**Kick-off: camera-guided inter-row hoe**

Vegetable and beet growers want to weed between rows without spraying, faster than a driver can steer by eye. We will build a tractor-mounted hoe that a camera keeps on the rows. Buyers are farms and contractors who mend machines with a welder, a drill and spanners. We expect to sell 60 a year.

**Work**
- Sixteen strips at 250 mm spacing, 4 m in all, at 12 km/h and 20 to 60 mm deep.
- Crop 120 mm tall must pass underneath.
- Correct the tractor's wander by 120 mm each way, at 80 mm/s or more.
- Follow the ground 80 mm up and down across the width, with 600 N of extra down force for each independently floating section.
- Each soil tool meets 200 N of draught, and must give way 80 mm at a stone.
- Steering pushes the frame sideways with up to 900 N. The soil must take this, not the tractor's links.
- The camera's eye must be adjustable from 0.8 to 1.2 m above the soil, and its aim by 10 degrees each way.

**Road and yard**
- At most 3.0 m wide on the road, changed over by tractor hydraulics once any locks are released.
- It must pass a 2.4 m shed door when parked.
- At most 900 kg.

**The tractor gives**
- A category 2 hitch to ISO 730: 28 mm lower pins, 25.4 mm top pin, 825 mm span, 610 mm mast height.
- Oil at 160 bar and 10 l/min, a second spool, and 1/2 inch ISO 7241-A couplers.
- 12 V through a 20 A fuse.

**Safety**
- Steering must stand still when power fails.
- A burst hose must not drop a raised part.

**Cost**
Aim for a factory cost of 15,000 euros, without the cab computer. Wearing parts must come off with hand tools. Processes and suppliers are open.

## Design

**1. What moves, and what it weighs on**

Sixteen tools at 200 N give 3.2 kN of draught. For the slide I take 600 kg of moving mass, centred 600 mm behind it. For the fold I take 35 kg for a wing and 65 kg for its wheel unit. These masses are estimates until the first hoe is weighed.

**2. Steering: slide the toolbar, not the tractor**

A swinging linkage with 400 mm arms would also steer, but it sets the load 400 mm further back: 600 × 9.81 × 0.4 = 2.4 kN m more for the tractor to lift. A carriage on two round rails stays short.

- The rails are 50 mm hardened shaft, 290 mm apart. Lifted, each of the four bosses carries 600 × 9.81 × 0.6 / 0.29 / 2 = 6.1 kN fore or aft, besides its quarter of the weight.
- A saddle backs each rail in the middle. The stress is about 6,100 × 475 / 4 / 12,270 = 59 MPa, and the free span would be twice as long without it. At full shift a boss stays 53 mm from the saddle and 38 mm from the end plate.
- The ram is 50/30 with a through rod: 1,257 mm² × 16 MPa = 20 kN. It needs about 4.5 kN: 0.9 for soil, 0.6 to accelerate, 0.6 for a slope and 2.4 for bush friction.
- Ten l/min give 133 mm/s. A flow regulator in the valve block brings this down to about 100, so that an on-off valve overshoots less. The cost aim rules out a servo valve.
- The valve's closed centre holds the carriage when power fails.

**3. Side thrust goes into the soil**

Tight check chains would pass the thrust to the tractor's links. Two flat 520 mm discs on the headstock take 450 N each.

The 40 mm square leg is weakest at a linch-pin hole. At the deepest setting the lever is 426 mm, so 450 × 426 / 7,870 = 24 MPa. The disc arms slide in the lower beam, and put the cutting edges at 750 mm, midway between rows.

**4. Getting 4 m through a 3 m road**

- Hinges at 375 mm, inboard of the units at 750 mm, would make the folded hoe 2.54 m tall, over the shed door. Hinges at 895 mm give 2.05 m.
- Folded to 90 degrees, with the wing units pinned 17 degrees up, the shares would stand 3.12 m apart. At 109 degrees they span 2.85 m.
- The hinge cheeks occupy the bar where the 750 mm units belong, so those two sit on stub bars 165 mm behind.
- Lifting a wing takes 9.81 × (35 × 0.345 + 65 × 0.605) = 0.5 kN m. The 50 mm ram pushes 31.4 kN on a 90 mm lever, or 2.8 kN m.
- A counterbalance valve is bolted to each barrel, so a burst hose can't drop the wing. A pin locks it for the road.
- The bars are 100 × 100 × 5 tube. The centre bar is weakest where a window for the fold valve opens its roof, 382 mm from the middle. At three times their weight, a level wing, its unit and the unit on the stub bar put 3 × 9.81 × (35 × 0.86 + 65 × 1.12 + 65 × 0.37) = 3.7 kN m on it, and 3,700,000 / 29,100 = 127 MPa.

**5. Five wheels for sixteen strips**

One rigid bar can't follow 80 mm of unevenness across 4 m. Sixteen separate units would add eleven wheels, linkages and rams, against both cost and mass. Five units at 750 mm carry three strips each, and the left wing carries four.

- A single 600 mm trailing arm would tilt by 7.7 degrees over 80 mm, and the share's pitch is only 8. Two parallel 220 mm links keep the pitch constant.
- A 25 mm ram at 43 bar gives 2,111 N. Across the linkage this becomes 2,111 × 90 / 275 = 691 N at the lowest position and 974 N at the highest.
- Each pivot is a stainless sleeve, clamped by an M16 bolt, in PTFE-lined bushes. The 107.8 mm sleeve leaves the 107 mm link 0.8 mm of end play, so tightening can't bind it.
- A screw moves the wheel 80 mm. A slot limits it and a side bolt locks it.

**6. A tine that gives and a share that comes off**

A rigid shank with a shear bolt would stop work at every stone. A coil of 32 × 10 spring steel lets the share go back about 94 mm, at an estimated 650 N. The stress at the top of the coil is then 650 × 443 / 533 = 540 MPa, where hardened spring steel yields at about 1,200.

The stem slides in the spring's slotted tail under one bolt. One plough bolt holds the share. The 35 mm square arms slide through the spine. The longest reaches a tine 480 mm from the spine's face: 650 × 480 / 3,500 = 89 MPa in bending at a stone. The share hangs 494 mm below the arm, which adds 650 × 494 / 6,080 = 53 MPa in torsion: together 128 MPa, of the 355 at which the tube yields.

**7. Seeing the rows and feeding the rams**

The camera slides 708 mm on a mast on the right wing. Corner bolts seat the mast on two walls, so it has no play across the rows. An arc slot gives 15 degrees of tilt each way.

Hoses arch to the carriage in line with its middle position, with slack for both ends. The camera lead leaves the cheek on the hinge axis, so folding only twists it. Valve coils take 2.5 A each.

**8. Processes for sixty a year**

Castings would need patterns for many shapes. Stock tube and laser-cut plate need only saw, drill and welding jigs, and a farm can weld them.

*Making*
- Frame, arms and mast: S355 tube, sawn; slots and windows cut before welding.
- Plates: laser-cut, mostly S355. Uprights, covers and guards: S235, folded.
- Ballast: S235, flame-cut from 50 mm plate, bolt holes drilled.
- Rail seats and slide bosses: bored in line after welding, because weld pull would bind the carriage.
- Hitch, hinge and ram pins: turned 42CrMo4, zinc plated.
- Shares and discs: laser-cut 450 HB wear steel with ground edges.
- Springs: bent and slotted soft, then hardened.
- Bought: rams, valves, wheels, bearings, slide and pivot bushes, camera, enclosure, sensors and hoses.

*Assembly*
1. Fit bushes, ram and guards to the carriage; push the rails through headstock and carriage.
2. Mount valves, control box, hitch pins and discs; bolt the ballast under the lower beam.
3. Fit rams and wings to the centre bar; hang it in the carriage's two hooks.
4. Bolt on the stub bars, whose inner bolts also hold the centre bar.
5. Build the units on the bench; clamp each to its bar with one M16 bolt.
6. Fit mast and camera, lay hoses, bleed and test.

*Service*: tine arms slide out sideways after one set bolt is slackened; a wheel comes out with its axle bolt.

**9. Check against the brief**

- Sixteen strips, 4 m: met. With a tine on the centre line, one more strip lies on the left.
- 12 km/h: to be tested in the field.
- Depth 20 to 60 mm: met; the unloaded points can be set up to 74 mm below the wheels. On a 1.5 m track, 20 mm is still to be tried in the tractor's wheel marks.
- Crop 120 mm: met on paper, by only 2 mm. At 20 mm hoeing depth, with the discs 76 mm in, the disc legs leave 154 mm and the hub flanges 122 mm, which is too little once the discs sink 3 mm deeper. One hole higher they are 51 mm in, and the flanges leave 147 mm; whether they then still hold the side thrust must be tried. For hoeing at 60 mm the discs go to their top setting, which leaves 164 and 132 mm.
- Steering: met in travel and speed, 150 mm each way at about 100 mm/s; the discs' distance from the rows is not settled, see below.
- Ground following: met, 102 mm up and 106 mm down.
- Down force: met, 691 N at the worst position.
- Draught and giving way at stones: spring and arms have a margin on paper; the 94 mm is to be tested.
- 900 N side thrust: the legs are strong enough, at 24 MPa, where S355 bar 40 mm thick yields at 345; the grip of the soil, and of the set bolts on the disc arms, is to be tested.
- Camera height and tilt: met, 0.65 to 1.36 m at the lens at 20 mm depth, and 15 degrees each way.
- Road width and door: met, 2.85 m and 2.05 m. Hydraulic changeover: missed in part, as the rams fold the wings but the driver must pin the wing units up by hand. Their rams must become double-acting, with a lock valve each that is held open at work, so that the units still float: 290 mm² × 16 MPa × 90 / 275 = 1.5 kN lifts a unit of 0.64 kN, at the price of more hoses. Still to be worked out are the feed to their rod ends, the line that opens the lock valves, and the way of both over the hinges.
- Mass: 860 kg estimated, 100 kg of it ballast, to be weighed. That is 40 kg below the limit, and the valves and hoses for lifting the units must still be added up.
- Hitch and supplies: met by the chosen interfaces: 28 and 25.4 mm pins, 825 mm span, 610 mm mast height and four 1/2 inch ISO 7241-A couplers. The board's 7.5 A fuse leaves the cab computer 12.5 of the 20 A.
- Power failure and burst hose: covered by the valves, to be tested.
- Hand-tool repair: met for shares, tines, discs and wheels. The pressed-in bushes would need a press, so an M16 draw bolt with split collars, which pass through one bush and grip behind the other, is to come with the hoe, so that spanners pull them out and in. The tightest is a slide bush, 0.07 mm oversize: about 0.15 × 17 MPa × 11,310 mm² = 29 kN, or 0.2 × 0.016 × 29,000 = 93 N m on the spanner. The sum allows it, but the draw bolt isn't in the model yet, so for the bushes this is not yet met.
- Cost: not costed; the parts list must be priced before release. Stock sections, five units and an on-off valve serve it.

Two weak spots remain. The discs follow the tractor, not the rows: at 125 mm of shift a disc runs on a row, and at the brief's 120 mm it is only 5 mm away, so the driver must not use the full travel for long. This stays open until you answer: can your tractors run on a 1.5 m track, so that the discs stay in the wheel marks? If not, the place of the discs must be worked out anew. The depth wheels at 750 mm then run there too, and at 20 mm hoeing depth their screws make up for marks of 20 + 80 − 74 = 26 mm at most. And five units at 43 bar take 4.0 kN off a frame that, without them and the ballast, weighs an estimated 4.3 kN, which would leave the discs only 0.3 kN. Four 25 kg plates, bolted under the headstock's lower beam, raise this to 1.3 kN, and leave the crop 206 mm at 60 mm hoeing depth. On hard ground the pressure must still be set with care, and whether the discs cut into a pressed wheel mark and hold 900 N is to be tested.

To the buyer: the model that follows still lacks the lifting rams and the draw bolt. We can't release it until both are drawn in, the parts list is priced, the question of the track is answered, and rams, draw bolt and ballast are tried.

design.py (build123d, millimetres) builds the pieces and their assembly, and ends with product, the parts list, where each made piece names the folder of its shop programs. Part 1 of 4:

FILE: design.py
"""Camera-guided inter-row hoe: a hydraulic side shift, a folding toolbar and five wheel units with spring tines."""

import math

from build123d import *


# Sizes run from the middle of the toolbar: x to the right, y toward the tractor, z up.
BAR_HEIGHT = 625  # parked on discs and shares

# Stock sections: width, height, wall, corner radius
BAR = 100
BAR_TUBE = (BAR, BAR, 5, 10)
STANDOFF_TUBE = (80, 80, 5, 10)
SPINE_TUBE = (40, 80, 4, 7)
GUIDE_TUBE = (60, 60, 4, 7)
LEG_TUBE = (50, 50, 4, 7)  # also the sockets and the camera's collar
LOW_BEAM_TUBE, DISC_ARM_TUBE = (BAR, BAR, 4, 8), (90, 90, 4, 8)  # one slides in the other
MAST_TUBE = (40, 40, 4, 7)
ARM_TUBE = (35, 35, 3, 5)
FACE = BAR / 2
BAR_WALL = BAR_TUBE[2]
TUBE_PLAY = 1.2  # round a 100 tube, for its tolerance and the paint
CLEAR = {4: 4.5, 5: 5.5, 6: 6.6, 8: 9, 10: 11, 12: 13, 16: 17, 20: 20.5}  # holes for bolts
BREAK, FINE_BREAK, PIN_EDGE = 1, 0.5, 2  # lead-in chamfers
PRESS_GRIP = 0.07  # oversize of bronze bushes and hub caps
SET_HOLE = 14  # under a weld nut
RELIEF = (16, 5)  # behind an M20 thread: diameter, length
CLIP, TWIN_CLAMP, CLIP_BORE = (16, 8, 14, 3), (30, 44, 24), 10.5  # a hose clip: ring's offset and radius, width, thickness of its tab

# Headstock, with a category 2 hitch to ISO 730
FRAME_HALF, END_T = 475, 15
BEAM_Y, TOP_BEAM_Z, LOW_BEAM_Z, LOW_BEAM_HALF = 230, 105, -185, 505
BEAM_FRONT, BEAM_TOP, LOW_BEAM_TOP = BEAM_Y + FACE, TOP_BEAM_Z + FACE, LOW_BEAM_Z + FACE
HITCH_Y, HITCH_Z, HITCH_SPAN, HITCH_MAST, HITCH_R = 400, -235, 825, 610, 42
LOW_PIN_D, TOP_PIN_D, PIN_HEAD, PIN_NOSE, LINCH_D = 28, 25.4, (40, 8), 24, 10
TOP_HOLES = (HITCH_Z + HITCH_MAST, HITCH_Z + HITCH_MAST - 88)
TOWER_GAP, TOWER_T, TOWER_WEB = 52, 12, (100, 8)
MOUNT_T, MOUNT_H, MOUNT_Z = 8, 180, 58  # plates for the box and the valves
COVER_T, COVER_Y, COVER_LIP, COVER_BOLT_Y, COVER_BOLT_IN = 2, (235, 400), 10, 255, 40
COVERS = {"Valve cover": (-390, -45), "Box cover": (45, 365)}
GROMMET = (32, 24, 38)  # hole, bore, flange; the hole passes a hose's end fitting
BEAM_CLAMPS, BEAM_CLAMP_Y, MOUNT_CLIP_Z = (-330, 60), 200, -12  # hold the hoses
RACK_X, RACK_Y, RACK_Z, RACK_PITCH, RACK_T, RACK_HOLE = -650, 240, 40, 42, 8, 24  # parks the tractor's leads
BALLAST, BALLAST_X, BALLAST_BOLTS = (290, 220, 50), 150, (200, 56)  # two stacks of two plates under the lower beam, 25 kg each, load the discs

# Side shift: four bushed bosses slide on two round rails, one behind each beam
SHIFT = 150  # each way
RAIL_D, RAIL_Y, RAIL_Z, RAIL_CAP, RAIL_LEAD = 50, 125, (TOP_BEAM_Z, LOW_BEAM_Z), (66, 6), (1.5, 4)
RAIL_SEAT, RAIL_RIM, SADDLE_T = 50.2, 40, 20  # end plates and a saddle in the middle are bored in line
RAIL_THREAD = (28, 34)  # tapped and drilled depths
SLIDE_X, SLIDE_D, SLIDE_BORE, SLIDE_BUSH_L, WIPER_L, SLIDE_LUG = 250, 76, 60, 60, 7, (33, 72, 20)
SLIDE_L = SLIDE_BUSH_L + 2 * WIPER_L
PLATE_HALF, PLATE_Z, PLATE_T = 330, (-225, 160), 20
PLATE_FRONT = FACE + PLATE_T
PLATE_HOLES = (17, (-205, -130, -65, 65, 130, 205), (-200, -165, 100, 135))  # spare fixing holes: diameter, columns, rows
HOOK_WINDOW = (22, -142, -20)  # lets a hook of the middle unit through
BAR_HOOK_X, BAR_HOOK_T, BAR_HOOK_H, BAR_HOOK_LIP = 120, 15, 50, (16, 20)  # the toolbar is hung in two hooks and then bolted
PLATE_CLAMP_X, PLATE_CLAMP_THREAD = 80, (14, 18)  # hose clamps on the plate's upper edge
GUARD_X, GUARD_Z, GUARD_TAPER, GUARD_T, GUARD_LIP, GUARD_BOLTS = (303, 650), (-20, 150), (450, 45), 3, 30, (315, (82, 106, 130))
SHIFT_RAM = dict(bore=50, rod=30, outer=62, half=235, piston=30)  # its through rod stands still, and is drilled to feed both chambers
SHIFT_RAM_Z, SHIFT_FOOT_X, SHIFT_FOOT_Z, SHIFT_FOOT_T, SHIFT_PORT = sum(RAIL_Z) / 2, 160, 48, 15, 432
SHIFT_ROD_GAP, SHIFT_ROD_HOLE = 25, 18  # the rod is bolted at its left end only, in a hole that lets it find its line
POT_X, POT_Y, POT_SIZE, POT_FOOT, POT_BOLTS = 170, 215, (400, 32, 38), (20, 60, 6.5), (340, 46)  # sealed, with a push rod
POT_AXIS, POT_ROD, POT_EYE = 23, (8, 365), (18, 10)
FINGER_X, FINGER_T, FINGER_W = -215, 6, 36

# Stabiliser discs; parked, their arms are pushed in, and for work they are drawn out to the middle between two rows
DISC_X, DISC_Z, DISC_D, DISC_T, DISC_BEVEL = 690, -365, 520, 5, 20
DISC_ARM_X, DISC_ARM_BOLTS = (110, 610), (350, 440)
DISC_ARM_Z = LOW_BEAM_Z + (BAR - DISC_ARM_TUBE[1]) / 2 - LOW_BEAM_TUBE[2]
SOCKET_X, SOCKET_L, SOCKET_BOLTS, DISC_LEG, DISC_LEG_R, DISC_LEG_L, DISC_LEG_FOOT = 575, 100, (-25, 25), 40, 3, 345, 30
SOCKET_PIN, PIN_PULL, DISC_DEPTHS = 15, 66, (0, 25, 50, 75)  # a linch pin through socket and leg sets the disc so far below its parked height
LEG_STOP = (10, 50)  # a spring pin under the socket: the disc can't be raised into the toolbar's way
DISC_LEG_HOLES = [DISC_ARM_Z + SOCKET_PIN - DISC_Z + depth for depth in DISC_DEPTHS]  # above the axle
LEG_STOP_Z = DISC_ARM_Z - (SOCKET_L + LEG_STOP[0]) / 2 - DISC_Z
SOCKET_Y = BEAM_Y - (DISC_ARM_TUBE[0] + LEG_TUBE[0]) / 2
SOCKET_PLAY = (LEG_TUBE[0] - DISC_LEG) / 2 - LEG_TUBE[2]
DISC_Y = SOCKET_Y + SOCKET_PLAY
BEARING, DISC_BEARING, SEAT_GRIP = (20, 47, 14), (25, 52, 15), 0.012  # sealed 6204 and 6205, in N7 seats
DISC_BEARING_SPAN, DISC_SHOULDER, DISC_STUDS, DISC_FLATS = 62, 32, (65, 30), (30, 16)
SEAL_LAND, SEAL_LEAD, HUB_LEAD = 35, 4, (0.4, 1)  # lead-ins of 20 degrees to DIN 3760: the lips climb a cone from the bearing's shoulder to their land
HUB_D, HUB_FLANGE, HUB_PILOT, HUB_LIP, HUB_PCD, HUB_CLIP = 68, (124, 12), (62, 5), 45, 96, (55, 2.15, 9.5)
HUB_SEAL, HUB_CAP = 7, (50, 36, 1.5)  # the cap: flange, height, wall
HUB_L = HUB_PILOT[1] + DISC_BEARING_SPAN + HUB_CLIP[1] + HUB_CLIP[2]

# Folding toolbar
CENTRE_HALF, WING_L = 715, 1050
HINGE_X, HINGE_Z, FOLD = 895, 110, 109
HINGE_D, HINGE_PIN_L, BOSS_D, BOSS_BORE, BOSS_L = 30, 156, 50, 36, 95
HINGE_BUSH = (46, 2, 20)  # flange, its thickness, length in the boss
LOCK_ARM, LOCK_D, LOCK_SLOT = 170, 20, 10  # the slot takes the pin with the ram at the end of its stroke
CHEEK_T, CHEEK_R, CHEEK_SLOPE, CHEEK_X, CHEEK_SPARE = 12, 52, 42, 570, (-115, 120)
CHEEK_CLIPS, WING_CLIPS = ((-170, 22), (-85, 30)), (1330, 1590)  # bolts of the hose clips
LUG_Y, LUG_T, LUG_R, LUG_X = 24, 10, 40, (-50, 285)
KEEPER_T, KEEPER_CUT, KEEPER_X, KEEPER_H, KEEPER_BOLTS = 6, 5, (-65, 32), 36, ((-45, -28), (15, -28))
FOLD_RAM = dict(bore=50, rod=30, outer=60, closed=418, stroke=255, piston=30, base=45, gland=30, eye=44, pin=25, width=88)  # barrel
FOLD_ANCHOR, FOLD_TAIL, RAM_PIN_FLATS = (355, -5), (775, 14), 30
FOLD_VALVE, FOLD_PAD, FOLD_VALVE_BOLTS, FOLD_PORT_H = (76, 56, 58), (65, 36), (36, 44), 44  # on a pad of the barrel: how far along, how high
RAM_SLOT, ROD_SLOT, VALVE_WINDOW = (470, 60), (110, 36), (96, 68, 10)
STUB_X, STUB_Y = (180, 1095), -165
FOOT_X, FOOT_SIZE, FOOT_T, FOOT_BOLTS = (250, 635), (120, 190), 12, (70, 140)
CLAMP_BLOCK = (40, 40, 1.5)  # on the bar, round each inner foot bolt, so that the bolts draw a solid stack
TEE_X, TEE_SIZE, TEE_PITCH = 135, (96, 36, 32), 34  # the pitch leaves room for a spanner
FOLD_TEE_AT, FOLD_TEE, FOLD_TEE_BOLTS = (250, 138), (64, 44, 74), ((-22, -12), (22, 12))
PLUG = (3, 15)  # tube plug: flange, spigot

# Wheel unit, from the middle of the bar that it is clamped to
UNIT_PITCH = 750
WING_LIFT = 17  # degrees by which the links of the folded units stand raised
INNER = 108  # between the head plates, and inside the upright
SLEEVE_PLAY = 0.2  # lets the sleeves into the gap, which is welded on a gauge and masked at their seats; the pivot bolts take it up
HEAD_T, HEAD_REAR, JAW_TOP, JAW_LIP, JAW_GAP, JAW_FRONT, JAW_FOOT = 10, -124, 77, 25, TUBE_PLAY, 72, -110
CLAMP_Z, CLAMP_BAR, CLAMP_PAD, PAD_RECESS = 108, (60, 30, 136, 1.5), (100, 88, 15), 3  # the pad leads the bolt's 40 kN (120 N m) into the side walls of the bar
PIVOT_Y, LINK_L, LINK_Z, PRESS_Z = -100, 220, (140, -50), (90, 0)
REAR_PIVOT_Y = PIVOT_Y - LINK_L
PIVOT_HOLE, PIVOT_EDGE = 16.5, 28
LINK_D, LINK_WALL, LINK_END, LINK_BOSS = 32, 4, 17, (44, 103)
LINK_LOCK, LINK_LOCK_EDGE = 42, 22  # behind the upper pivot: a pin over the link props the parked hoe, and one under it holds a folded unit in
PIVOT_BUSH = (30, 34, 24, 42, 2)  # bore, outside, length in the boss, flange, its thickness
PIVOT_BOLTS, PIVOT_THREAD, PIVOT_WASHER = (150, 160), 44, (17, 30, 3)  # M16 8.8 in upright and head, at 200 N m: the 70 kN load the sleeve to 145 MPa, its seats to 160
PRESS_RAM = dict(bore=25, rod=16, outer=35, closed=195, stroke=80, piston=18, base=52, gland=22, eye=42, pin=PIVOT_BUSH[0], width=INNER - 1)
PRESS_PORT = 46  # in the base, behind the piston over the whole stroke
LIFT_SENSOR = (-150, -76)
UPRIGHT_Y, UPRIGHT_Z, UPRIGHT_T, UPRIGHT_BEND, UPRIGHT_WAIST, WAIST_R = -410, (-305, 164), 6, 8, (60, -140), 30
CAP_T, CAP_L, DEPTH_LOCK_Z = 8, 84, 38  # a set bolt through the right flange locks the depth
GUIDE_Z, LEG_Z, DEPTH, DEPTH_NUT_T, STOP_Z, SIGHT_Z, SIGHT_D = -105, (-163, 130), 80, 20, -35, -5, 12  # inside of the upright
SCREW_Y = UPRIGHT_Y + UPRIGHT_T + GUIDE_TUBE[1] / 2
SCREW_PITCH, SCREW_THREAD, SCREW_COLLAR, SCREW_SPIGOT, SCREW_PIN = 2.5, 110, (36, 8), (16, 24), (5, 16)
KNOB_BASE, KNOB_D, KNOB_H, KNOB_FLATS = (44, 8), 26, 54, (22, 20)
WHEEL_Y, WHEEL_Z, WHEEL_D, WHEEL_W, RIM_D, WHEEL_HUB = -235, -385, 320, 100, 220, (60, 70)
FORK_GAP, FORK_T, FORK_Y, FORK_R, CROWN_T, TONGUE_W, GUSSET_H = 110, 8, (-335, -265), 30, 10, 62, 48
SPEED_SENSOR = (WHEEL_Y - 24, WHEEL_Z + 72)
SPACER_D, DUST_CAP, DUST_GAP = 28, (WHEEL_HUB[0], 2), 1  # the cap stands so far off the bearing
SCRAPER, SCRAPER_Y, SCRAPER_Z, SCRAPER_EDGE = (84, 74, 4), -391, -285, -338  # on the leg, 3 off the tyre at every depth
SCRAPER_ARM, SCRAPER_BOLTS, SCRAPER_TRAVEL = (50, 15, 10), 26, 16  # the arm: width, length below the bolts, thickness
SPINE_Z, SPINE_L, HOLE_FIRST, HOLE_PITCH, HOLE_COUNT, HOLE_PLAY, HOLE_R = -125, 1035, 45, 155, 7, 1, 4.5  # round corners
SPINE_GUSSET = (120, 80, 8)  # under the spine's root: length, height, thickness
ARM = ARM_TUBE[0]
ARMS = {"Short arm": 140, "Long arm": 430, "Outreach arm": 570}

# Tine, from the middle of its stub
STUB_DROP, TINE_OFF, TINE_STUB, STUB_REAR = 210, 45, (55, 50, 20), -15  # the tine bolt goes through the stub
SPRING_W, SPRING_T, SPRING_NOSE, SPRING_BOLT_Y = 32, 10, 37, 22
LOOP_R, SPRING_SLOT = 20, (11, 26, 0.5)  # the tail is bent back on itself, and the stem stands in a slot of both legs
SPRING_PATH = ((69,), (75, -110), (112, -119), (112, -119), (110,), (60, -12), (80,), (LOOP_R, 180), (56,))  # a straight, or a radius and its angle; the coil is bent in two bites
FLEX_CENTRE, FLEX = (20, 45), 17
YOKE_W, YOKE_T, YOKE_FOOT, YOKE_PLAY = 46, 5, 22, (1, 0.8)
NUT_D, NUT_GAP = 25, 2  # a round nut lies in the loop; its set bolt presses the stem to the front of the slots
STEM_W, STEM_T, STEM_TOP, STEM_PIN = 25, 10, 100, (6, 12)
STEM_TOE, STEM_SOLE, STEM_KNEE_R = (-18, 10), -15, 40  # from the share's bolt
SHOE_W, SHOE_Y, SHOE_T = 28, (-40, 16), 10
SHARE_T, SHARE_PITCH, SHARE_AHEAD, SHARE_NOSE, SHARE_BEVEL, SHARE_HEEL = 4, 8, 50, 80, 20, 4  # from the root of the tang
SHARE_LIFT = 6  # of the point, parked: the wings hang a little, and come level as the draught winds the spring
TANG_BEND, TANG_BOLT, TANG_L = (12, 47), 18, 46  # the tang is bent up, so that shoe and nut run above the cut
PLOUGH_BOLT, SHARE_SQUARE = (19.6, 10.5, 8.5, 30), 12  # DIN 608 M10: head, square, depth of both, length
SHARE_RIDGE, SHARE_POINT, SHARE_DROOP = 14, 24, (12, 25)  # half the flat between the wings, length of the point, radius and angle of the wings
WING_HEEL, WING_TIP = -18, (14, 8)  # a share's wings run on beside its tang; their tips are cut back
SHARES = {"Share": (100, 15), "Wide share": (150, 70)}  # width, and how far the wings trail

# Each unit's arms: hole, arm, side of its leg, the tine's place across the unit, whether the stub points away from the spine
ROW = 250
LAYOUT = {
    "left wing": ((0, "Outreach arm", -1, -2 * ROW, True), (1, "Long arm", 1, ROW, True), (2, "Long arm", -1, -ROW, True), (3, "Short arm", -1, 0, False)),
    "left": ((0, "Long arm", 1, ROW, True), (1, "Long arm", -1, -ROW, True), (2, "Short arm", -1, 0, False)),
    "middle": ((0, "Long arm", 1, ROW, True), (1, "Short arm", 1, 0, False), (5, "Long arm", -1, -2 * TINE_OFF, True), (6, "Long arm", -1, -2 * TINE_OFF, True)),
    "right": ((0, "Long arm", 1, ROW, True), (1, "Long arm", -1, -ROW, True), (2, "Short arm", -1, 0, False)),
    "right wing": ((2, "Long arm", -1, -ROW, True), (3, "Short arm", 1, 0, False), (4, "Outreach arm", 1, ROW, True)),
}
STOWED, WIDE = ("middle", 5), (("middle", 5), ("middle", 6))  # one arm is turned over, out of work; the last two tines have wide shares
PUSHED_IN = ("middle", 6)  # parked against the spine; it is drawn out to its row for work
SPARE_BOLTS = {"left wing": (4, 6), "left": (3, 4), "middle": (2, 3, 4), "right": (5, 6), "right wing": (0, 1, 5, 6)}

# Camera mast on the right wing; the camera is parked at its foot
MAST_X, MAST_L, MAST_STOP, COLLAR_L, CAMERA_DOWN = 1680, 915, 20, 80, 40
MAST_Y, MAST_PLAY = FACE + LEG_TUBE[0] / 2, (LEG_TUBE[0] - MAST_TUBE[0]) / 2 - LEG_TUBE[2]  # the socket's axis
# The set bolts, at 30 N m and with jam nuts, bear on a corner of the mast and seat it on two walls of socket and collar
CORNER_BOSS = (10, 42, 48, 20)  # from the tube's axis: the ends of its legs, their backs, the face for the nut; then its thickness
CAMERA, CAMERA_ARM = (56, 56, 80), (65, 40, 6)  # the arm: to the pivot, width, thickness
TILT, TILT_R, QUADRANT_R, WAVE_WASHER = 15, 22, 36, (8.4, 16, 0.5)  # the camera is aimed in an arc slot

# Valves and electronics
BLOCK_X, BLOCK_Z, BLOCK, BLOCK_BOLTS = -215, 10, (280, 80, 80), 256
BLOCK_PORTS = {"feed": (120, 1, 40), "return": (-120, 1, 60), "units": (-120, 1, 20), "left": (120, -1, 40), "right": (-120, -1, 40)}  # along it, on top or below, from its back
VALVE, VALVE_BOLTS, FILTER_AT, ACCUMULATOR_AT, GAUGE_X = (70, 46, 44), (40, 32), (55, 40), (-40, 52), -70
NIPPLE = (16, 14)
BOX_X, BOX_Z, BOX, BOX_LID, BOX_WALL, BOX_HOLES, BOX_CORNERS = 230, 62, (260, 160, 70), 21, 4, (240, 110), (244, 144)
GLAND_PITCH, GLAND_Z, GLAND_COUNT, RISER = 30, 36, 7, (72, 335)  # the leads to the carriage rise beside the box
BOARD, BOARD_HOLES, BOARD_Y, BOARD_LIFT = (200, 80, 1.6), ((190, 70), (70, 40)), 24, 12
TERMINALS = {"coil A": -76, "coil B": -51, "potentiometer": -26, "camera": 0, "speed": 26, "lift": 46, "console": 73}

X, Y, Z = Vector(1, 0, 0), Vector(0, 1, 0), Vector(0, 0, 1)
DIAGONAL = (X + Y).normalized()
UP = (Align.CENTER, Align.CENTER, Align.MIN)


def polar(length, degrees):
    return length * math.cos(math.radians(degrees)), length * math.sin(math.radians(degrees))


def tangent_corner(centre, radius, first, second):
    """Where two tangents of a circle meet, by the directions of their normals; the corner is rounded back to the circle."""
    dx, dy = polar(radius / math.cos(math.radians(second - first) / 2), (first + second) / 2)
    return centre[0] + dx, centre[1] + dy, radius


def walk(start, heading, path):
    """The end of a path of straights and bends."""
    at = Vector(start)
    for move in path:
        turn = move[1] if move[1:] else 0
        at += Vector(polar(2 * move[0] * math.sin(math.radians(abs(turn)) / 2) if turn else move[0], heading + turn / 2))
        heading += turn
    return at.X, at.Y


def grid(across, up, centre=(0, 0)):
    return [(centre[0] + i * across / 2, centre[1] + j * up / 2) for i in (-1, 1) for j in (-1, 1)]


LOCK = polar(LOCK_ARM, FOLD)
BOARD_POSTS = [at for pattern in BOARD_HOLES for at in grid(*pattern)]
BOX_POSTS = [(x, y + BOARD_Y) for x, y in BOARD_POSTS]
SPRING_START = (SPRING_NOSE, -(TINE_STUB[2] + SPRING_T) / 2)
LOOP_Y, LOOP_TOP = walk(SPRING_START, 180, SPRING_PATH[:-2])
LOOP_Z, NUT_Y = LOOP_TOP - LOOP_R, LOOP_Y - LOOP_R + (SPRING_T + NUT_D) / 2
STEM_Y = NUT_Y + NUT_GAP + (NUT_D + STEM_W) / 2
SLOT_Y = STEM_Y + (STEM_W - SPRING_SLOT[1]) / 2
SHARE_TIP_Z = SHARE_LIFT - (BAR_HEIGHT + SPINE_Z - STUB_DROP)
SHARE_BLADE = Pos(0, STEM_Y + SHARE_AHEAD, SHARE_TIP_Z + polar(SHARE_NOSE, SHARE_PITCH)[1]) * Rot(-SHARE_PITCH, 0, 0)
TANG_SEAT = Pos(0, *walk((0, 0), 180, ((TANG_BEND[0] + SHARE_T, -TANG_BEND[1]), (TANG_BOLT,)))) * Rot(-TANG_BEND[1], 0, 0)  # on the share, under its bolt
SHARE_SEAT = SHARE_BLADE * TANG_SEAT
LINK_LOCK_REACH = (LINK_D + LOCK_D) / 2 + 0.5
LINK_LOCK_Z = {0: LINK_Z[0] + LINK_LOCK_REACH, WING_LIFT: LINK_Z[0] + (polar(LINK_LOCK, WING_LIFT)[1] - LINK_LOCK_REACH) / polar(1, WING_LIFT)[0]}  # by the link's angle
FINGER_TOP = LOW_BEAM_TOP + POT_AXIS - POT_EYE[1] / 2
HOLES_Y = [UPRIGHT_Y - HOLE_FIRST - k * HOLE_PITCH for k in range(HOLE_COUNT)]
CAMERA_TRAVEL = MAST_L - MAST_STOP - SOCKET_L - COLLAR_L - 6.5  # up to the head of the stop screw

# Turned pieces, as diameter and length of each step
LOW_PIN = (PIN_HEAD, (LOW_PIN_D, FRAME_HALF + 2 * END_T - HITCH_SPAN / 2 + PIN_NOSE))
TOP_PIN = (PIN_HEAD, (TOP_PIN_D, TOWER_GAP + 2 * TOWER_T + PIN_NOSE))
RAM_PIN = ((35, 10), (FOLD_RAM["pin"] - 0.1, BAR + 0.5), RELIEF, (20, 23))
HINGE_PIN = ((HINGE_D - 0.15, HINGE_PIN_L),)
DEPTH_SCREW = ((20, SCREW_THREAD), RELIEF, SCREW_COLLAR, (20, CAP_T + 0.8), (SCREW_SPIGOT[0] - 0.1, SCREW_SPIGOT[1]))
KNOB = (KNOB_BASE, (KNOB_D, KNOB_H - KNOB_BASE[1]))
PIVOT_SLEEVE = ((PIVOT_BUSH[0] - 0.06, INNER - SLEEVE_PLAY),)
BEARING_SPACER = ((SPACER_D, WHEEL_HUB[1] - 2 * BEARING[2]),)
DUST_SPACER = ((SPACER_D, DUST_GAP), DUST_CAP, (SPACER_D, (FORK_GAP - WHEEL_HUB[1]) / 2 - DUST_CAP[1] - DUST_GAP))
DISC_SPACER, AXLE_WASHER = ((DISC_SHOULDER, DISC_BEARING_SPAN - 2 * DISC_BEARING[2]),), ((DISC_SHOULDER, 8),)
DISC_AXLE = ((20, DISC_STUDS[0]), RELIEF, (SEAL_LAND, DISC_X - DISC_T / 2 - DISC_BEARING_SPAN - SOCKET_X - DISC_LEG / 2), (DISC_BEARING[0] - 0.02, DISC_BEARING_SPAN - 0.5), RELIEF, (20, DISC_STUDS[1]))
BUSH = (HINGE_BUSH[:2], (BOSS_BORE + PRESS_GRIP, HINGE_BUSH[2]))
HUB = (HUB_PILOT, HUB_FLANGE, (HUB_D, HUB_L - HUB_PILOT[1] - HUB_FLANGE[1]))


def length_of(steps):
    return sum(length for _, length in steps)


def contour(steps, edge=BREAK):
    """Radius and height along a turned outside, with both ends chamfered."""
    points, z = [], 0
    for d, length in steps:
        points += [(d / 2, z), (d / 2, z + length)]
        z += length
    first, last = (min(edge, step[1] / 4) for step in (steps[0], steps[-1]))
    (r0, _), (r1, _) = points[0], points[-1]
    return [(r0 - first, 0), (r0, first), *points[1:-1], (r1, z - last), (r1 - last, z)]


# Sketches that many pieces share

def outline(*corners):
    """A polygon; a corner's third number is its radius."""
    with BuildSketch() as sketch:
        with BuildLine():
            Polyline([corner[:2] for corner in corners], close=True)
        make_face()
        for x, y, radius in (corner for corner in corners if corner[2:]):
            fillet(sketch.vertices().sort_by_distance((x, y))[0], radius)
    return sketch.sketch


def tube(section, plane=Plane.XY):
    width, height, wall, radius = section
    with BuildSketch(plane) as sketch:
        RectangleRounded(width, height, radius)
        RectangleRounded(width - 2 * wall, height - 2 * wall, radius - wall, mode=Mode.SUBTRACT)
    return sketch.sketch


def half(*corners):
    """Half a section through the z axis, to revolve."""
    with BuildSketch(Plane.XZ) as sketch:
        add(outline(*corners))
    return sketch.sketch


def turned(steps, hole=0, edge=BREAK):
    return half((hole / 2, 0), *contour(steps, edge), (hole / 2, length_of(steps)))


def strip(start, heading, path, thickness, plane=Plane.YZ):
    """The edge view of a bent flat bar."""
    with BuildSketch(plane) as sketch:
        with BuildLine():
            at, way = Vector(start), Vector(polar(1, heading))
            for move in path:
                piece = JernArc(at, way, *move) if move[1:] else Line(at, at + way * move[0])
                at, way = piece @ 1, piece % 1
        trace(line_width=thickness)
    return sketch.sketch


def holes(d, *points):
    with Locations(*points):
        Circle(d / 2, mode=Mode.SUBTRACT)


def window(centre, width, height, radius):
    with Locations(centre):
        RectangleRounded(width, height, radius, mode=Mode.SUBTRACT)


def peg(at, axis, d, length, mode=Mode.ADD):
    with Locations(Plane(at, z_dir=axis)):
        Cylinder(d / 2, length, align=UP, mode=mode)


def bore(at, axis, d, length):
    peg(at, axis, d, length, Mode.SUBTRACT)


def through(at, axis, d, length):
    bore(Vector(at) - axis * length / 2, axis, d, length)


def blind(at, axis, thread, core, tapped, drilled):
    """A blind tapped hole."""
    bore(at, axis, thread, tapped)
    bore(at, axis, core, drilled)


def block(at, size, mode=Mode.ADD):
    with Locations(at):
        Box(*size, align=UP, mode=mode)


def flats(across, start, length):
    """For a spanner, on a piece that is turned about z."""
    for side in (-1, 1):
        block((0, side * across, start), (2 * across, across, length), Mode.SUBTRACT)


# Headstock. Plates are drawn about their middle plane.

def make_top_beam():
    with BuildPart() as part:
        extrude(tube(BAR_TUBE, Plane.YZ), FRAME_HALF, both=True)
        for x in cover_bolts():
            bore((x, COVER_BOLT_Y - BEAM_Y, FACE), -Z, 5, BAR_WALL)
        for x in BEAM_CLAMPS:
            bore((x, BEAM_CLAMP_Y - BEAM_Y, FACE), -Z, 6, BAR_WALL)
    return part.part


def cover_bolts():
    return [x for left, right in COVERS.values() for x in (left + COVER_BOLT_IN, right - COVER_BOLT_IN)]


def pot_bolts():
    return grid(*POT_BOLTS, (POT_X, POT_Y))


def disc_arm_bolts():
    return [side * x for side in (-1, 1) for x in DISC_ARM_BOLTS]


def ballast_bolts():
    return [at for side in (-1, 1) for at in grid(*BALLAST_BOLTS, (side * BALLAST_X, BEAM_Y))]


def make_lower_beam():
    wall = LOW_BEAM_TUBE[2]
    with BuildPart() as part:
        extrude(tube(LOW_BEAM_TUBE, Plane.YZ), LOW_BEAM_HALF, both=True)
        for x, y in pot_bolts():
            bore((x, y - BEAM_Y, FACE), -Z, 5, wall)
        for x in disc_arm_bolts():
            bore((x, 0, -FACE), Z, SET_HOLE, wall)
        for x, y in ballast_bolts():
            bore((x, y - BEAM_Y, -FACE), Z, SET_HOLE, wall)
    return part.part


def hitch_nose(slope):
    return tangent_corner((HITCH_Y, HITCH_Z), HITCH_R, -90, slope)


def make_end_plate():
    (upper, lower), back, top = [(RAIL_Y, z) for z in RAIL_Z], BEAM_Y - FACE - 10, BEAM_TOP + 8
    with BuildPart() as part:
        with BuildSketch():
            add(outline(tangent_corner(lower, RAIL_RIM, 180, 225), (back, HITCH_Z - HITCH_R, 15), hitch_nose(40), (BEAM_FRONT + 15, LOW_BEAM_TOP + 90, 60), (BEAM_FRONT + 15, top, 10), (back, top, 10), tangent_corner(upper, RAIL_RIM, 110, 180)))
            window((BEAM_Y, LOW_BEAM_Z + TUBE_PLAY / 2), BAR + TUBE_PLAY, BAR + TUBE_PLAY, LOW_BEAM_TUBE[3] - 2)
            holes(RAIL_SEAT, upper, lower)
            holes(SHIFT_ROD_HOLE, (RAIL_Y, SHIFT_RAM_Z))
            holes(LOW_PIN_D + 0.7, (HITCH_Y, HITCH_Z))
        extrude(amount=END_T / 2, both=True)
    return part.part


def make_hitch_plate():
    with BuildPart() as part:
        with BuildSketch():
            add(outline((BEAM_FRONT, HITCH_Z - HITCH_R, 5), hitch_nose(45), (BEAM_FRONT + 40, LOW_BEAM_TOP + 40, 60), (BEAM_FRONT + 40, BEAM_TOP + 65, 15), (BEAM_Y, BEAM_TOP + 10, 5), (BEAM_Y, BEAM_TOP), (BEAM_FRONT, BEAM_TOP, 5)))
            holes(LOW_PIN_D + 0.7, (HITCH_Y, HITCH_Z))
        extrude(amount=END_T / 2, both=True)
    return part.part


def make_tower_plate():
    top = TOP_HOLES[0] + 35
    with BuildPart() as part:
        with BuildSketch():
            add(outline((BEAM_FRONT, LOW_BEAM_Z - 35), (BEAM_FRONT + 35, LOW_BEAM_Z - 35, 10), (BEAM_FRONT + 70, BEAM_TOP, 60), (HITCH_Y + 38, TOP_HOLES[1] - 25, 30), (HITCH_Y + 38, top, 30), (HITCH_Y - 45, top, 30),
                        (BEAM_Y - 10, BEAM_TOP + 15, 5), (BEAM_Y - 10, BEAM_TOP), (BEAM_FRONT, BEAM_TOP, 5)))
            holes(TOP_PIN_D + 0.4, *[(HITCH_Y, z) for z in TOP_HOLES])
        extrude(amount=TOWER_T / 2, both=True)
    return part.part


def make_tower_web():
    with BuildPart() as part:
        Box(TOWER_GAP, *TOWER_WEB)
    return part.part


def linch_hole(steps):
    return length_of(steps) - PIN_NOSE + 8


def make_hitch_pin(steps):
    with BuildPart() as part:
        revolve(turned(steps, edge=PIN_EDGE), Axis.Z)
        through((0, 0, linch_hole(steps)), Y, LINCH_D + 0.5, PIN_HEAD[0])
    return part.part


def make_lower_pin():
    return make_hitch_pin(LOW_PIN)


def make_top_pin():
    return make_hitch_pin(TOP_PIN)


def make_box_plate():
    with BuildPart() as part:
        with BuildSketch():
            RectangleRounded(BOX[0] + 16, MOUNT_H, 8)
            holes(6, *grid(*BOX_HOLES, (0, BOX_Z - MOUNT_Z)), (0, MOUNT_CLIP_Z - MOUNT_Z))
        extrude(amount=MOUNT_T / 2, both=True)
    return part.part


def make_valve_plate():
    with BuildPart() as part:
        with BuildSketch():
            RectangleRounded(BLOCK[0] + 16, MOUNT_H, 8)
            holes(8, *[(side * BLOCK_BOLTS / 2, BLOCK_Z - MOUNT_Z) for side in (-1, 1)])
            holes(6, (0, MOUNT_CLIP_Z - MOUNT_Z))
        extrude(amount=MOUNT_T / 2, both=True)
    return part.part


def block_port(name):
    """The mouth of a port of the valve block."""
    along, up, out = BLOCK_PORTS[name]
    return Vector(BLOCK_X - along, BEAM_FRONT + MOUNT_T + out, BLOCK_Z + up * (BLOCK[1] / 2 + NIPPLE[1]))


def grommets(cover):
    return [RISER] if cover == "Box cover" else [(block_port(name).X, block_port(name).Y) for name, (_, up, _) in BLOCK_PORTS.items() if up > 0]


def cover_holes(name):
    """Diameter and place, from the middle of the rear edge."""
    left, right = COVERS[name]
    bolts = [(x, COVER_BOLT_Y) for x in (left + COVER_BOLT_IN, right - COVER_BOLT_IN)]
    return [(d, x - (left + right) / 2, y - COVER_Y[0]) for d, places in ((CLEAR[5], bolts), (GROMMET[0], grommets(name))) for x, y in places]


def make_cover(name):
    width, radius = COVERS[name][1] - COVERS[name][0], 1.5 * COVER_T
    with BuildPart() as part:
        extrude(strip((0, COVER_T / 2), 0, ((COVER_Y[1] - COVER_Y[0] - radius,), (radius, -90), (COVER_LIP,)), COVER_T), width / 2, both=True)
        for d, x, y in cover_holes(name):
            bore((x, y, 0), Z, d, COVER_T)
    return part.part


def make_box_cover():
    return make_cover("Box cover")


def make_valve_cover():
    return make_cover("Valve cover")


def rack_holes():
    return [RACK_X - k * RACK_PITCH for k in range(5)]


def make_hose_rack():
    root, tip = -FRAME_HALF - END_T - RACK_X, rack_holes()[-1] - RACK_X - 28
    with BuildPart() as part:
        with BuildSketch():
            add(outline((root, -40), (root, 40), (tip, 25, 15), (tip, -25, 15)))
            holes(RACK_HOLE, *[(x - RACK_X, 0) for x in rack_holes()])
        extrude(amount=RACK_T / 2, both=True)
    return part.part


def make_ballast_plate():
    length, width, thickness = BALLAST
    with BuildPart() as part:
        with BuildSketch():
            RectangleRounded(length, width, 10)
            holes(CLEAR[12], *grid(*BALLAST_BOLTS))
        extrude(amount=thickness / 2, both=True)
    return part.part


def make_rail():
    end, radius, (drop, run) = FRAME_HALF + END_T, RAIL_D / 2, RAIL_LEAD
    with BuildPart() as part:
        revolve(half((0, -end), (radius - drop, -end), (radius, run - end), (radius, end - run), (radius - drop, end), (0, end)), Axis.Z)
        for side in (-1, 1):
            blind((0, 0, side * end), -side * Z, 12, 10.2, *RAIL_THREAD)
    return part.part


def make_rail_saddle():
    """From the rail's axis; its straight end lies on the beam."""
    with BuildPart() as part:
        with BuildSketch():
            Rectangle(BEAM_Y - FACE - RAIL_Y, 2 * RAIL_RIM, align=(Align.MIN, Align.CENTER))
            Circle(RAIL_RIM)
            holes(RAIL_SEAT, (0, 0))
        extrude(amount=SADDLE_T / 2, both=True)
    return part.part


def make_rail_cap():
    d, thickness = RAIL_CAP
    with BuildPart() as part:
        with BuildSketch():
            Circle(d / 2)
            holes(CLEAR[12], (0, 0))
        extrude(amount=thickness / 2, both=True)
    return part.part


def make_disc_arm():
    with BuildPart() as part:
        extrude(tube(DISC_ARM_TUBE), DISC_ARM_X[1] - DISC_ARM_X[0])
    return part.part


def make_socket():
    with BuildPart() as part:
        extrude(tube(LEG_TUBE), SOCKET_L / 2, both=True)
        for z in SOCKET_BOLTS:
            bore((0, 0, z), Y, SET_HOLE, LEG_TUBE[1])
        through((0, -SOCKET_PLAY, SOCKET_PIN), X, LINCH_D + 0.5, LEG_TUBE[0])
    return part.part


def make_disc_leg():
    with BuildPart() as part:
        with BuildSketch(Plane.XY.offset(-DISC_LEG_FOOT)):
            RectangleRounded(DISC_LEG, DISC_LEG, DISC_LEG_R)
        extrude(amount=DISC_LEG_L)
        through((0, 0, 0), X, CLEAR[20], DISC_LEG)
        through((0, 0, LEG_STOP_Z), X, LEG_STOP[0], DISC_LEG)
        for z in DISC_LEG_HOLES:
            through((0, 0, z), X, LINCH_D + 0.5, DISC_LEG)
    return part.part


def hub_bolts():
    return [polar(HUB_PCD / 2, 45 + 90 * k) for k in range(4)]


def make_disc_hub():
    seat, (drop, run) = (DISC_BEARING[1] - SEAT_GRIP) / 2, HUB_LEAD
    with BuildPart() as part:
        revolve(turned(HUB, HUB_LIP), Axis.Z)
        revolve(half((0, HUB_PILOT[1]), (seat, HUB_PILOT[1]), (seat, HUB_L - run), (seat + drop, HUB_L), (0, HUB_L)), Axis.Z, mode=Mode.SUBTRACT)
        bore((0, 0, HUB_PILOT[1] + DISC_BEARING_SPAN), Z, *HUB_CLIP[:2])  # groove to DIN 472
        for x, y in hub_bolts():
            bore((x, y, 0), Z, 10, HUB_L)
    return part.part


def make_disc():
    rise = DISC_T / math.tan(math.radians(DISC_BEVEL))
    with BuildPart() as part:
        revolve(half((HUB_PILOT[0] / 2 + 0.2, 0), (DISC_D / 2, 0), (DISC_D / 2 - rise, DISC_T), (HUB_PILOT[0] / 2 + 0.2, DISC_T)), Axis.Z)
        for x, y in hub_bolts():
            bore((x, y, 0), Z, CLEAR[10], DISC_T)
    return part.part


def make_disc_spacer():
    with BuildPart() as part:
        revolve(turned(DISC_SPACER, DISC_BEARING[0] + 0.3, FINE_BREAK), Axis.Z)
    return part.part


def make_axle_washer():
    """Bridges the thread's relief, and bears on the inner ring only."""
    with BuildPart() as part:
        revolve(turned(AXLE_WASHER, CLEAR[20], FINE_BREAK), Axis.Z)
    return part.part


def make_disc_axle():
    with BuildPart() as part:
        revolve(turned(DISC_AXLE), Axis.Z)
        shoulder = length_of(DISC_AXLE[:3])
        revolve(half((DISC_SHOULDER / 2, shoulder), (SEAL_LAND / 2, shoulder - SEAL_LEAD), (SEAL_LAND / 2, shoulder)), Axis.Z, mode=Mode.SUBTRACT)
        flats(DISC_FLATS[0], length_of(DISC_AXLE[:2]), DISC_FLATS[1])
    return part.part


# Carriage

def ram_foot_bolts():
    return grid(2 * SHIFT_FOOT_X, 2 * SHIFT_FOOT_Z, (0, SHIFT_RAM_Z))


def fold_tee_bolts():
    return [(FOLD_TEE_AT[0] + x, FOLD_TEE_AT[1] + z) for x, z in FOLD_TEE_BOLTS]


def make_carriage_plate():
    width, low, high = HOOK_WINDOW
    with BuildPart() as part:
        with BuildSketch():
            with Locations((0, sum(PLATE_Z) / 2)):
                RectangleRounded(2 * PLATE_HALF, PLATE_Z[1] - PLATE_Z[0], 8)
            holes(PLATE_HOLES[0], *[(x, z) for x in PLATE_HOLES[1] for z in PLATE_HOLES[2]])
            holes(12, *ram_foot_bolts())
            holes(8, *fold_tee_bolts())
            for side in (-1, 1):
                window((side * (INNER + HEAD_T) / 2, (low + high) / 2), width, high - low, 8)
                holes(16, *grid(*FOOT_BOLTS, (side * FOOT_X[0], 0)))
                holes(CLEAR[8], *[(side * GUARD_BOLTS[0], z) for z in GUARD_BOLTS[1]])
        extrude(amount=PLATE_T / 2, both=True)
        for side in (-1, 1):
            blind((side * PLATE_CLAMP_X, PLATE_Z[1], 0), -Y, 6, 5, *PLATE_CLAMP_THREAD)
    return part.part


def make_finger():
    """From the eye of the potentiometer's rod."""
    root, side = PLATE_FRONT - POT_Y, FINGER_W / 2
    with BuildPart() as part:
        with BuildSketch():
            add(outline((-side, root), (side, root), (side, 14, 8), (-side, 14, 8)))
            holes(5, (0, 0))
        extrude(amount=FINGER_T / 2, both=True)
    return part.part


def make_slide_lug():
    """From the rail's axis; the boss lies in its hollow."""
    (height, width, thickness), foot = SLIDE_LUG, PLATE_FRONT - RAIL_Y
    with BuildPart() as part:
        with BuildSketch():
            with Locations((foot + height / 2, 0)):
                Rectangle(height, width)
            holes(SLIDE_D, (0, 0))
        extrude(amount=thickness / 2, both=True)
    return part.part


def make_slide_boss():
    with BuildPart() as part:
        revolve(turned(((SLIDE_D, SLIDE_L),), SLIDE_BORE), Axis.Z)
    return part.part


def make_bar_hook():
    (lip_w, lip_h), gap = BAR_HOOK_LIP, -FACE - TUBE_PLAY
    with BuildPart() as part:
        with BuildSketch():
            add(outline((FACE, -FACE), (gap, -FACE, 4), (gap, lip_h - FACE, 4), (gap - lip_w, lip_h - FACE, 6), (gap - lip_w, -FACE - lip_h, 12), (FACE, -FACE - BAR_HOOK_H)))
        extrude(amount=BAR_HOOK_T / 2, both=True)
    return part.part


def make_guard(side):
    """Shields the upper rail beside the carriage plate."""
    (root, tip), (low, top), radius = GUARD_X, GUARD_Z, 1.5 * GUARD_T
    with BuildPart() as part:
        extrude(strip((GUARD_T / 2, low), 90, ((top - low - radius,), (radius, -90), (GUARD_LIP - radius - GUARD_T / 2,)), GUARD_T), tip - root, dir=X)
        with BuildSketch(Plane.XZ):
            add(outline((GUARD_TAPER[0] - root, low), (tip - root, low), (tip - root, GUARD_TAPER[1])))
            with Locations(*[(GUARD_BOLTS[0] - root, z) for z in GUARD_BOLTS[1]]):
                Circle(CLEAR[8] / 2)
        extrude(amount=GUARD_T, both=True, mode=Mode.SUBTRACT)
        if side < 0:
            mirror(about=Plane.YZ, mode=Mode.REPLACE)
    return part.part


def make_left_guard():
    return make_guard(-1)


def make_right_guard():
    return make_guard(1)


# Toolbar

def valve_windows():
    return [side * (FOLD_ANCHOR[0] + FOLD_PAD[0]) for side in (-1, 1)]


def tee_bolts():
    return [side * TEE_X + x for side in (-1, 1) for x in (-TEE_PITCH / 2, TEE_PITCH / 2)]


def make_centre_bar():
    with BuildPart() as part:
        extrude(tube(BAR_TUBE, Plane.YZ), CENTRE_HALF, both=True)
        for side in (-1, 1):
            through((side * FOLD_ANCHOR[0], 0, FOLD_ANCHOR[1]), Y, FOLD_RAM["pin"], BAR)
        for x in tee_bolts():
            bore((x, 0, FACE), -Z, 5, BAR_WALL)
        with BuildSketch(Plane.XY.offset(FACE)):  # each ram's valve stands out through a window, so that its hoses are coupled in the open
            with Locations(*[(x, 0) for x in valve_windows()]):
                RectangleRounded(*VALVE_WINDOW)
        extrude(amount=-BAR_WALL, mode=Mode.SUBTRACT)
        with BuildSketch(Plane.XY.offset(-FACE)):  # the ram dips through the floor at half fold
            with Locations((-CENTRE_HALF, 0), (CENTRE_HALF, 0)):
                SlotOverall(2 * (CENTRE_HALF - RAM_SLOT[0]), RAM_SLOT[1])
        extrude(amount=BAR_WALL, mode=Mode.SUBTRACT)
    return part.part


def make_clamp_block():
    with BuildPart() as part:
        with BuildSketch():
            RectangleRounded(*CLAMP_BLOCK)
            holes(CLEAR[16], (0, 0))
        extrude(amount=FACE, both=True)
    return part.part


def make_cheek():
    """From the hinge pin."""
    inner, end, foot = CHEEK_X - HINGE_X, CENTRE_HALF - HINGE_X - 3, -FOOT_SIZE[1] / 2 - HINGE_Z
    apex = tangent_corner(LOCK, CHEEK_R, FOLD - 90, 90 + CHEEK_SLOPE)
    shoulder = apex[1] - (apex[0] - inner) * math.tan(math.radians(CHEEK_SLOPE))
    with BuildPart() as part:
        with BuildSketch():
            add(outline((inner, foot, 8), (end, foot, 8), (end, -CHEEK_R, 15), tangent_corner((0, 0), CHEEK_R, -90, FOLD - 90), apex, (inner, shoulder, 8)))
            holes(HINGE_D + 0.2, (0, 0))
            holes(LOCK_D + 0.7, LOCK, CHEEK_SPARE)
            holes(10, *KEEPER_BOLTS)
            holes(6, *CHEEK_CLIPS)
            holes(CLEAR[16], *grid(*FOOT_BOLTS, (FOOT_X[1] - HINGE_X, -HINGE_Z)))
        extrude(amount=CHEEK_T / 2, both=True)
    return part.part


def make_wing_bar():
    with BuildPart() as part:
        extrude(tube(BAR_TUBE, Plane.YZ), WING_L)
        through((FOLD_TAIL[0] - CENTRE_HALF, 0, FOLD_TAIL[1]), Y, FOLD_RAM["pin"], BAR)
        for x in WING_CLIPS:
            bore((x - CENTRE_HALF, FACE, 0), -Y, 6, BAR_WALL)
        with BuildSketch(Plane.XY.offset(FACE)):  # the ram's rod passes here when folded
            SlotOverall(2 * ROD_SLOT[0], ROD_SLOT[1])
        extrude(amount=-BAR_WALL, mode=Mode.SUBTRACT)
    return part.part


def make_wing_lug():
    """From the hinge pin."""
    foot = FACE - HINGE_Z
    with BuildPart() as part:
        with BuildSketch():
            add(outline((LUG_X[0], foot), (LUG_X[1], foot), (LUG_X[1], foot + 8), tangent_corner((LOCK_ARM, 0), LUG_R, 50, 90), tangent_corner((0, 0), LUG_R, 90, 170)))
            holes(BOSS_D + 0.4, (0, 0))
            with Locations((LOCK_ARM, 0)):
                SlotCenterToCenter(LOCK_SLOT, LOCK_D + 1, rotation=90, mode=Mode.SUBTRACT)
        extrude(amount=LUG_T / 2, both=True)
    return part.part


def make_hinge_boss():
    with BuildPart() as part:
        revolve(turned(((BOSS_D, BOSS_L),), BOSS_BORE), Axis.Z)
        bore((0, BOSS_D / 2, BOSS_L / 2), -Y, 6, BOSS_D / 2)  # for the grease nipple
    return part.part


def make_hinge_bush():
    with BuildPart() as part:
        revolve(turned(BUSH, HINGE_D, FINE_BREAK), Axis.Z)
    return part.part


def keeper_slot():
    return (HINGE_PIN_L - BAR) / 2 - CHEEK_T - KEEPER_T - 0.3, KEEPER_T + 0.6


def make_hinge_pin():
    start, width = keeper_slot()
    with BuildPart() as part:
        revolve(turned(HINGE_PIN), Axis.Z)
        block((0, KEEPER_CUT - HINGE_D, start), (HINGE_D, HINGE_D, width), Mode.SUBTRACT)
    return part.part

def make_keeper():
    top = KEEPER_CUT - HINGE_D / 2 - 0.1
    with BuildPart() as part:
        with BuildSketch():
            with Locations((sum(KEEPER_X) / 2, top - KEEPER_H / 2)):
                RectangleRounded(KEEPER_X[1] - KEEPER_X[0], KEEPER_H, 5)
            holes(CLEAR[10], *KEEPER_BOLTS)
        extrude(amount=KEEPER_T / 2, both=True)
    return part.part


def make_ram_pin():
    with BuildPart() as part:
        revolve(turned(RAM_PIN), Axis.Z)
        flats(RAM_PIN_FLATS, 0, RAM_PIN[0][1])
    return part.part


def make_stub_bar():
    with BuildPart() as part:
        extrude(tube(BAR_TUBE, Plane.YZ), (STUB_X[1] - STUB_X[0]) / 2, both=True)
    return part.part


def make_foot_plate():
    with BuildPart() as part:
        with BuildSketch():
            RectangleRounded(*FOOT_SIZE, 12)
            holes(CLEAR[16], *grid(*FOOT_BOLTS))
            holes(12, (0, 0))  # vents the stand-off
        extrude(amount=FOOT_T / 2, both=True)
    return part.part


STANDOFF_L = (-STUB_Y - BAR - FOOT_T, -STUB_Y - BAR - FOOT_T - CHEEK_T)


def make_inner_standoff():
    with BuildPart() as part:
        extrude(tube(STANDOFF_TUBE), STANDOFF_L[0])
    return part.part


def make_outer_standoff():
    with BuildPart() as part:
        extrude(tube(STANDOFF_TUBE), STANDOFF_L[1])
    return part.part


# Camera mast

def make_mast():
    with BuildPart() as part:
        extrude(tube(MAST_TUBE), MAST_L)
        through((0, 0, MAST_L - MAST_STOP), X, CLEAR[8], MAST_TUBE[0])
    return part.part


def corner_reach(section):
    """From the axis of a square tube to its rounded corner."""
    width, _, _, radius = section
    return (width / 2 - radius) * math.sqrt(2) + radius


def make_mast_socket():
    with BuildPart() as part:
        extrude(tube(LEG_TUBE), SOCKET_L / 2, both=True)
        for z in SOCKET_BOLTS:
            bore((0, 0, z), DIAGONAL, CLEAR[12], LEG_TUBE[0])
    return part.part


def make_collar():
    with BuildPart() as part:
        extrude(tube(LEG_TUBE), COLLAR_L)
        bore((0, 0, COLLAR_L / 2), DIAGONAL, CLEAR[12], LEG_TUBE[0])
    return part.part


def make_corner_boss():
    """From the axis of the tube whose corner it straddles."""
    (end, back, face, thickness), side = CORNER_BOSS, LEG_TUBE[0] / 2
    cut = face * math.sqrt(2) - back
    with BuildPart() as part:
        with BuildSketch():
            add(outline((side, end), (back, end, 3), (back, cut), (cut, back), (end, back, 3), (end, side), (side, side, 4)))
        extrude(amount=thickness / 2, both=True)
        bore((0, 0, 0), DIAGONAL, 12, face)
    return part.part


def make_camera_arm():
    """The camera turns on one bolt; a second one, in the slot, limits the tilt and helps to clamp it."""
    reach, width, thickness = CAMERA_ARM
    sweep = TILT - math.degrees((CLEAR[8] - 8) / 2 / TILT_R)
    with BuildPart() as part:
        with BuildSketch():
            add(outline((-width / 2, -width / 2), (reach, -width / 2), (reach, width / 2), (-width / 2, width / 2)))
            with Locations((reach, 0)):
                Circle(QUADRANT_R)
            holes(CLEAR[8], (reach, 0))
            with BuildLine() as track:
                CenterArc((reach, 0), TILT_R, -CAMERA_DOWN - sweep, 2 * sweep)
            SlotArc(track.edge(), CLEAR[8], mode=Mode.SUBTRACT)
        extrude(amount=thickness / 2, both=True)
    return part.part


# Wheel unit

def make_head_plate():
    """Hooks under the toolbar; one bolt from above holds the bar down in the hook."""
    front, lip, nose = FACE + JAW_GAP, JAW_LIP - FACE, FACE - 2
    (sensor_y, sensor_z), lock_y = LIFT_SENSOR, PIVOT_Y - LINK_LOCK
    ear, top, chin = lock_y - LINK_LOCK_EDGE, LINK_LOCK_Z[0] + LINK_LOCK_EDGE, LINK_LOCK_Z[WING_LIFT] - LINK_LOCK_EDGE
    with BuildPart() as part:
        with BuildSketch():
            add(outline((ear, top, 20), (ear, chin, 20), (HEAD_REAR, chin, 12), (HEAD_REAR, sensor_z + 40, 20), (sensor_y - 18, sensor_z + 12, 12), (sensor_y - 18, JAW_FOOT, 20), (JAW_FRONT, JAW_FOOT, 15), (JAW_FRONT, lip, 5),
                        (front, lip, 3), (front, -FACE, 4), (-FACE, -FACE, 4), (-FACE, JAW_TOP, 8), (nose, JAW_TOP, 5), (nose, CLAMP_Z + 35, 15), (PIVOT_Y - 10, top, 40)))
            window((0, CLAMP_Z - 0.5), CLAMP_BAR[0] + 1, CLAMP_BAR[1] + 1, 1)
            holes(PIVOT_HOLE, *[(PIVOT_Y, z) for z in (*LINK_Z, PRESS_Z[0])])
            holes(LOCK_D + 0.7, *[(lock_y, z) for z in LINK_LOCK_Z.values()])
            holes(12, LIFT_SENSOR)
        extrude(amount=HEAD_T / 2, both=True)
    return part.part


def make_head_web():
    with BuildPart() as part:
        Box(INNER, BAR + 10, HEAD_T)
    return part.part


def make_clamp_bar():
    width, height, length, radius = CLAMP_BAR
    with BuildPart() as part:
        with BuildSketch(Plane.YZ):
            RectangleRounded(width, height, radius)
        extrude(amount=length / 2, both=True)
        through((0, 0, 0), Z, 16, height)
    return part.part


def make_clamp_pad():
    length, width, thickness = CLAMP_PAD
    with BuildPart() as part:
        with BuildSketch():
            RectangleRounded(length, width, 8)
        extrude(amount=thickness)
        bore((0, 0, thickness), -Z, CLEAR[16], PAD_RECESS)  # the bolt's tip keeps the pad in place
    return part.part


def make_link_tube():
    with BuildPart() as part:
        with BuildSketch(Plane.YZ):
            Circle(LINK_D / 2)
            Circle(LINK_D / 2 - LINK_WALL, mode=Mode.SUBTRACT)
        extrude(amount=LINK_L / 2 - LINK_END, both=True)
        for side in (-1, 1):  # notched to the bosses
            through((side * LINK_L / 2, 0, 0), Z, LINK_BOSS[0], LINK_D)
    return part.part


def make_link_boss():
    with BuildPart() as part:
        revolve(turned((LINK_BOSS,), PIVOT_BUSH[1]), Axis.Z)
    return part.part


def make_pivot_sleeve():
    with BuildPart() as part:
        revolve(turned(PIVOT_SLEEVE, PIVOT_HOLE, FINE_BREAK), Axis.Z)
    return part.part


def make_upright():
    """A channel, open toward the toolbar; from the middle of its back."""
    (low, top), (waist, waist_z) = UPRIGHT_Z, UPRIGHT_WAIST
    depth, radius, pivot = REAR_PIVOT_Y + PIVOT_EDGE - UPRIGHT_Y, UPRIGHT_BEND + UPRIGHT_T / 2, REAR_PIVOT_Y - UPRIGHT_Y
    flange = (depth - UPRIGHT_T - UPRIGHT_BEND,)
    with BuildPart() as part:
        extrude(strip((-(INNER + UPRIGHT_T) / 2, depth), -90, (flange, (radius, 90), (INNER - 2 * UPRIGHT_BEND,), (radius, 90), flange), UPRIGHT_T, Plane.XY.offset(low)), top - low, dir=Z)
        with BuildSketch(Plane.YZ):
            add(outline((waist, low), (depth, low), (depth, LINK_Z[1] - PIVOT_EDGE), (waist, waist_z, WAIST_R)))
            with Locations(*[(pivot, z) for z in (*LINK_Z, PRESS_Z[1])]):
                Circle(PIVOT_HOLE / 2)
        extrude(amount=INNER, both=True, mode=Mode.SUBTRACT)
        for z, d in ((STOP_Z, 10), (SIGHT_Z, SIGHT_D)):
            bore((0, 0, z), Y, d, UPRIGHT_T)
        bore((INNER / 2, SCREW_Y - UPRIGHT_Y, DEPTH_LOCK_Z), X, SET_HOLE, UPRIGHT_T)
    return part.part


def make_top_cap():
    with BuildPart() as part:
        with BuildSketch():
            rear, front, side = UPRIGHT_Y - SCREW_Y, UPRIGHT_Y - SCREW_Y + CAP_L, INNER / 2 + UPRIGHT_T
            add(outline((-side, rear, UPRIGHT_BEND + UPRIGHT_T), (side, rear, UPRIGHT_BEND + UPRIGHT_T), (side, front, 3), (-side, front, 3)))
            holes(CLEAR[20], (0, 0))
        extrude(amount=CAP_T / 2, both=True)
    return part.part


def make_guide():
    with BuildPart() as part:
        extrude(tube(GUIDE_TUBE), UPRIGHT_Z[1] - GUIDE_Z)
        for z, way, d in ((STOP_Z, -Y, 10), (SIGHT_Z, -Y, SIGHT_D), (DEPTH_LOCK_Z, X, SET_HOLE)):
            bore((0, 0, z - GUIDE_Z), way, d, GUIDE_TUBE[1])
    return part.part


def make_spine():
    """From the upright, along x; each square hole takes one arm."""
    width, height, wall, radius = SPINE_TUBE
    places = [UPRIGHT_Y - y for y in HOLES_Y]
    with BuildPart() as part:
        extrude(tube(SPINE_TUBE, Plane.YZ), SPINE_L)
        with BuildSketch(Plane.XZ):
            with Locations(*[(x, HOLE_PLAY / 2) for x in places]):
                RectangleRounded(ARM + HOLE_PLAY, ARM + HOLE_PLAY, HOLE_R)
        extrude(amount=width, both=True, mode=Mode.SUBTRACT)
        for x in places:
            bore((x, 0, height / 2), -Z, SET_HOLE, wall)
    return part.part


def make_spine_gusset():
    """From the corner between the upright and the spine's underside."""
    length, height, thickness = SPINE_GUSSET
    with BuildPart() as part:
        with BuildSketch():
            add(outline((0, 0), (-length, 0), (-length, -thickness), (-thickness, -height), (0, -height)))
        extrude(amount=thickness / 2, both=True)
    return part.part


def make_wheel_leg():
    with BuildPart() as part:
        extrude(tube(LEG_TUBE), LEG_Z[1] - LEG_Z[0])
        with BuildSketch(Plane.XZ):  # its ends limit the depth
            with Locations((0, STOP_Z - LEG_Z[0] + DEPTH / 2)):
                SlotOverall(DEPTH + 10, CLEAR[10], rotation=90)
        extrude(amount=LEG_TUBE[1], mode=Mode.SUBTRACT)
    return part.part


def make_depth_nut():
    side = LEG_TUBE[0] - LEG_TUBE[2]
    with BuildPart() as part:
        with BuildSketch():
            RectangleRounded(side, side, 4)
            holes(20, (0, 0))
        extrude(amount=DEPTH_NUT_T / 2, both=True)
    return part.part


def make_crown():
    """From the leg's axis."""
    rear, (back, front), neck, side = -LEG_TUBE[1] / 2 - 3, (y - SCREW_Y for y in FORK_Y), TONGUE_W / 2, FORK_GAP / 2
    with BuildPart() as part:
        with BuildSketch():
            add(outline((-neck, rear, 6), (neck, rear, 6), (neck, back - 15, 10), (side, back), (side, front), (-side, front), (-side, back), (-neck, back - 15, 10)))
            holes(12, (0, 10))  # drains the leg
        extrude(amount=CROWN_T / 2, both=True)
    return part.part
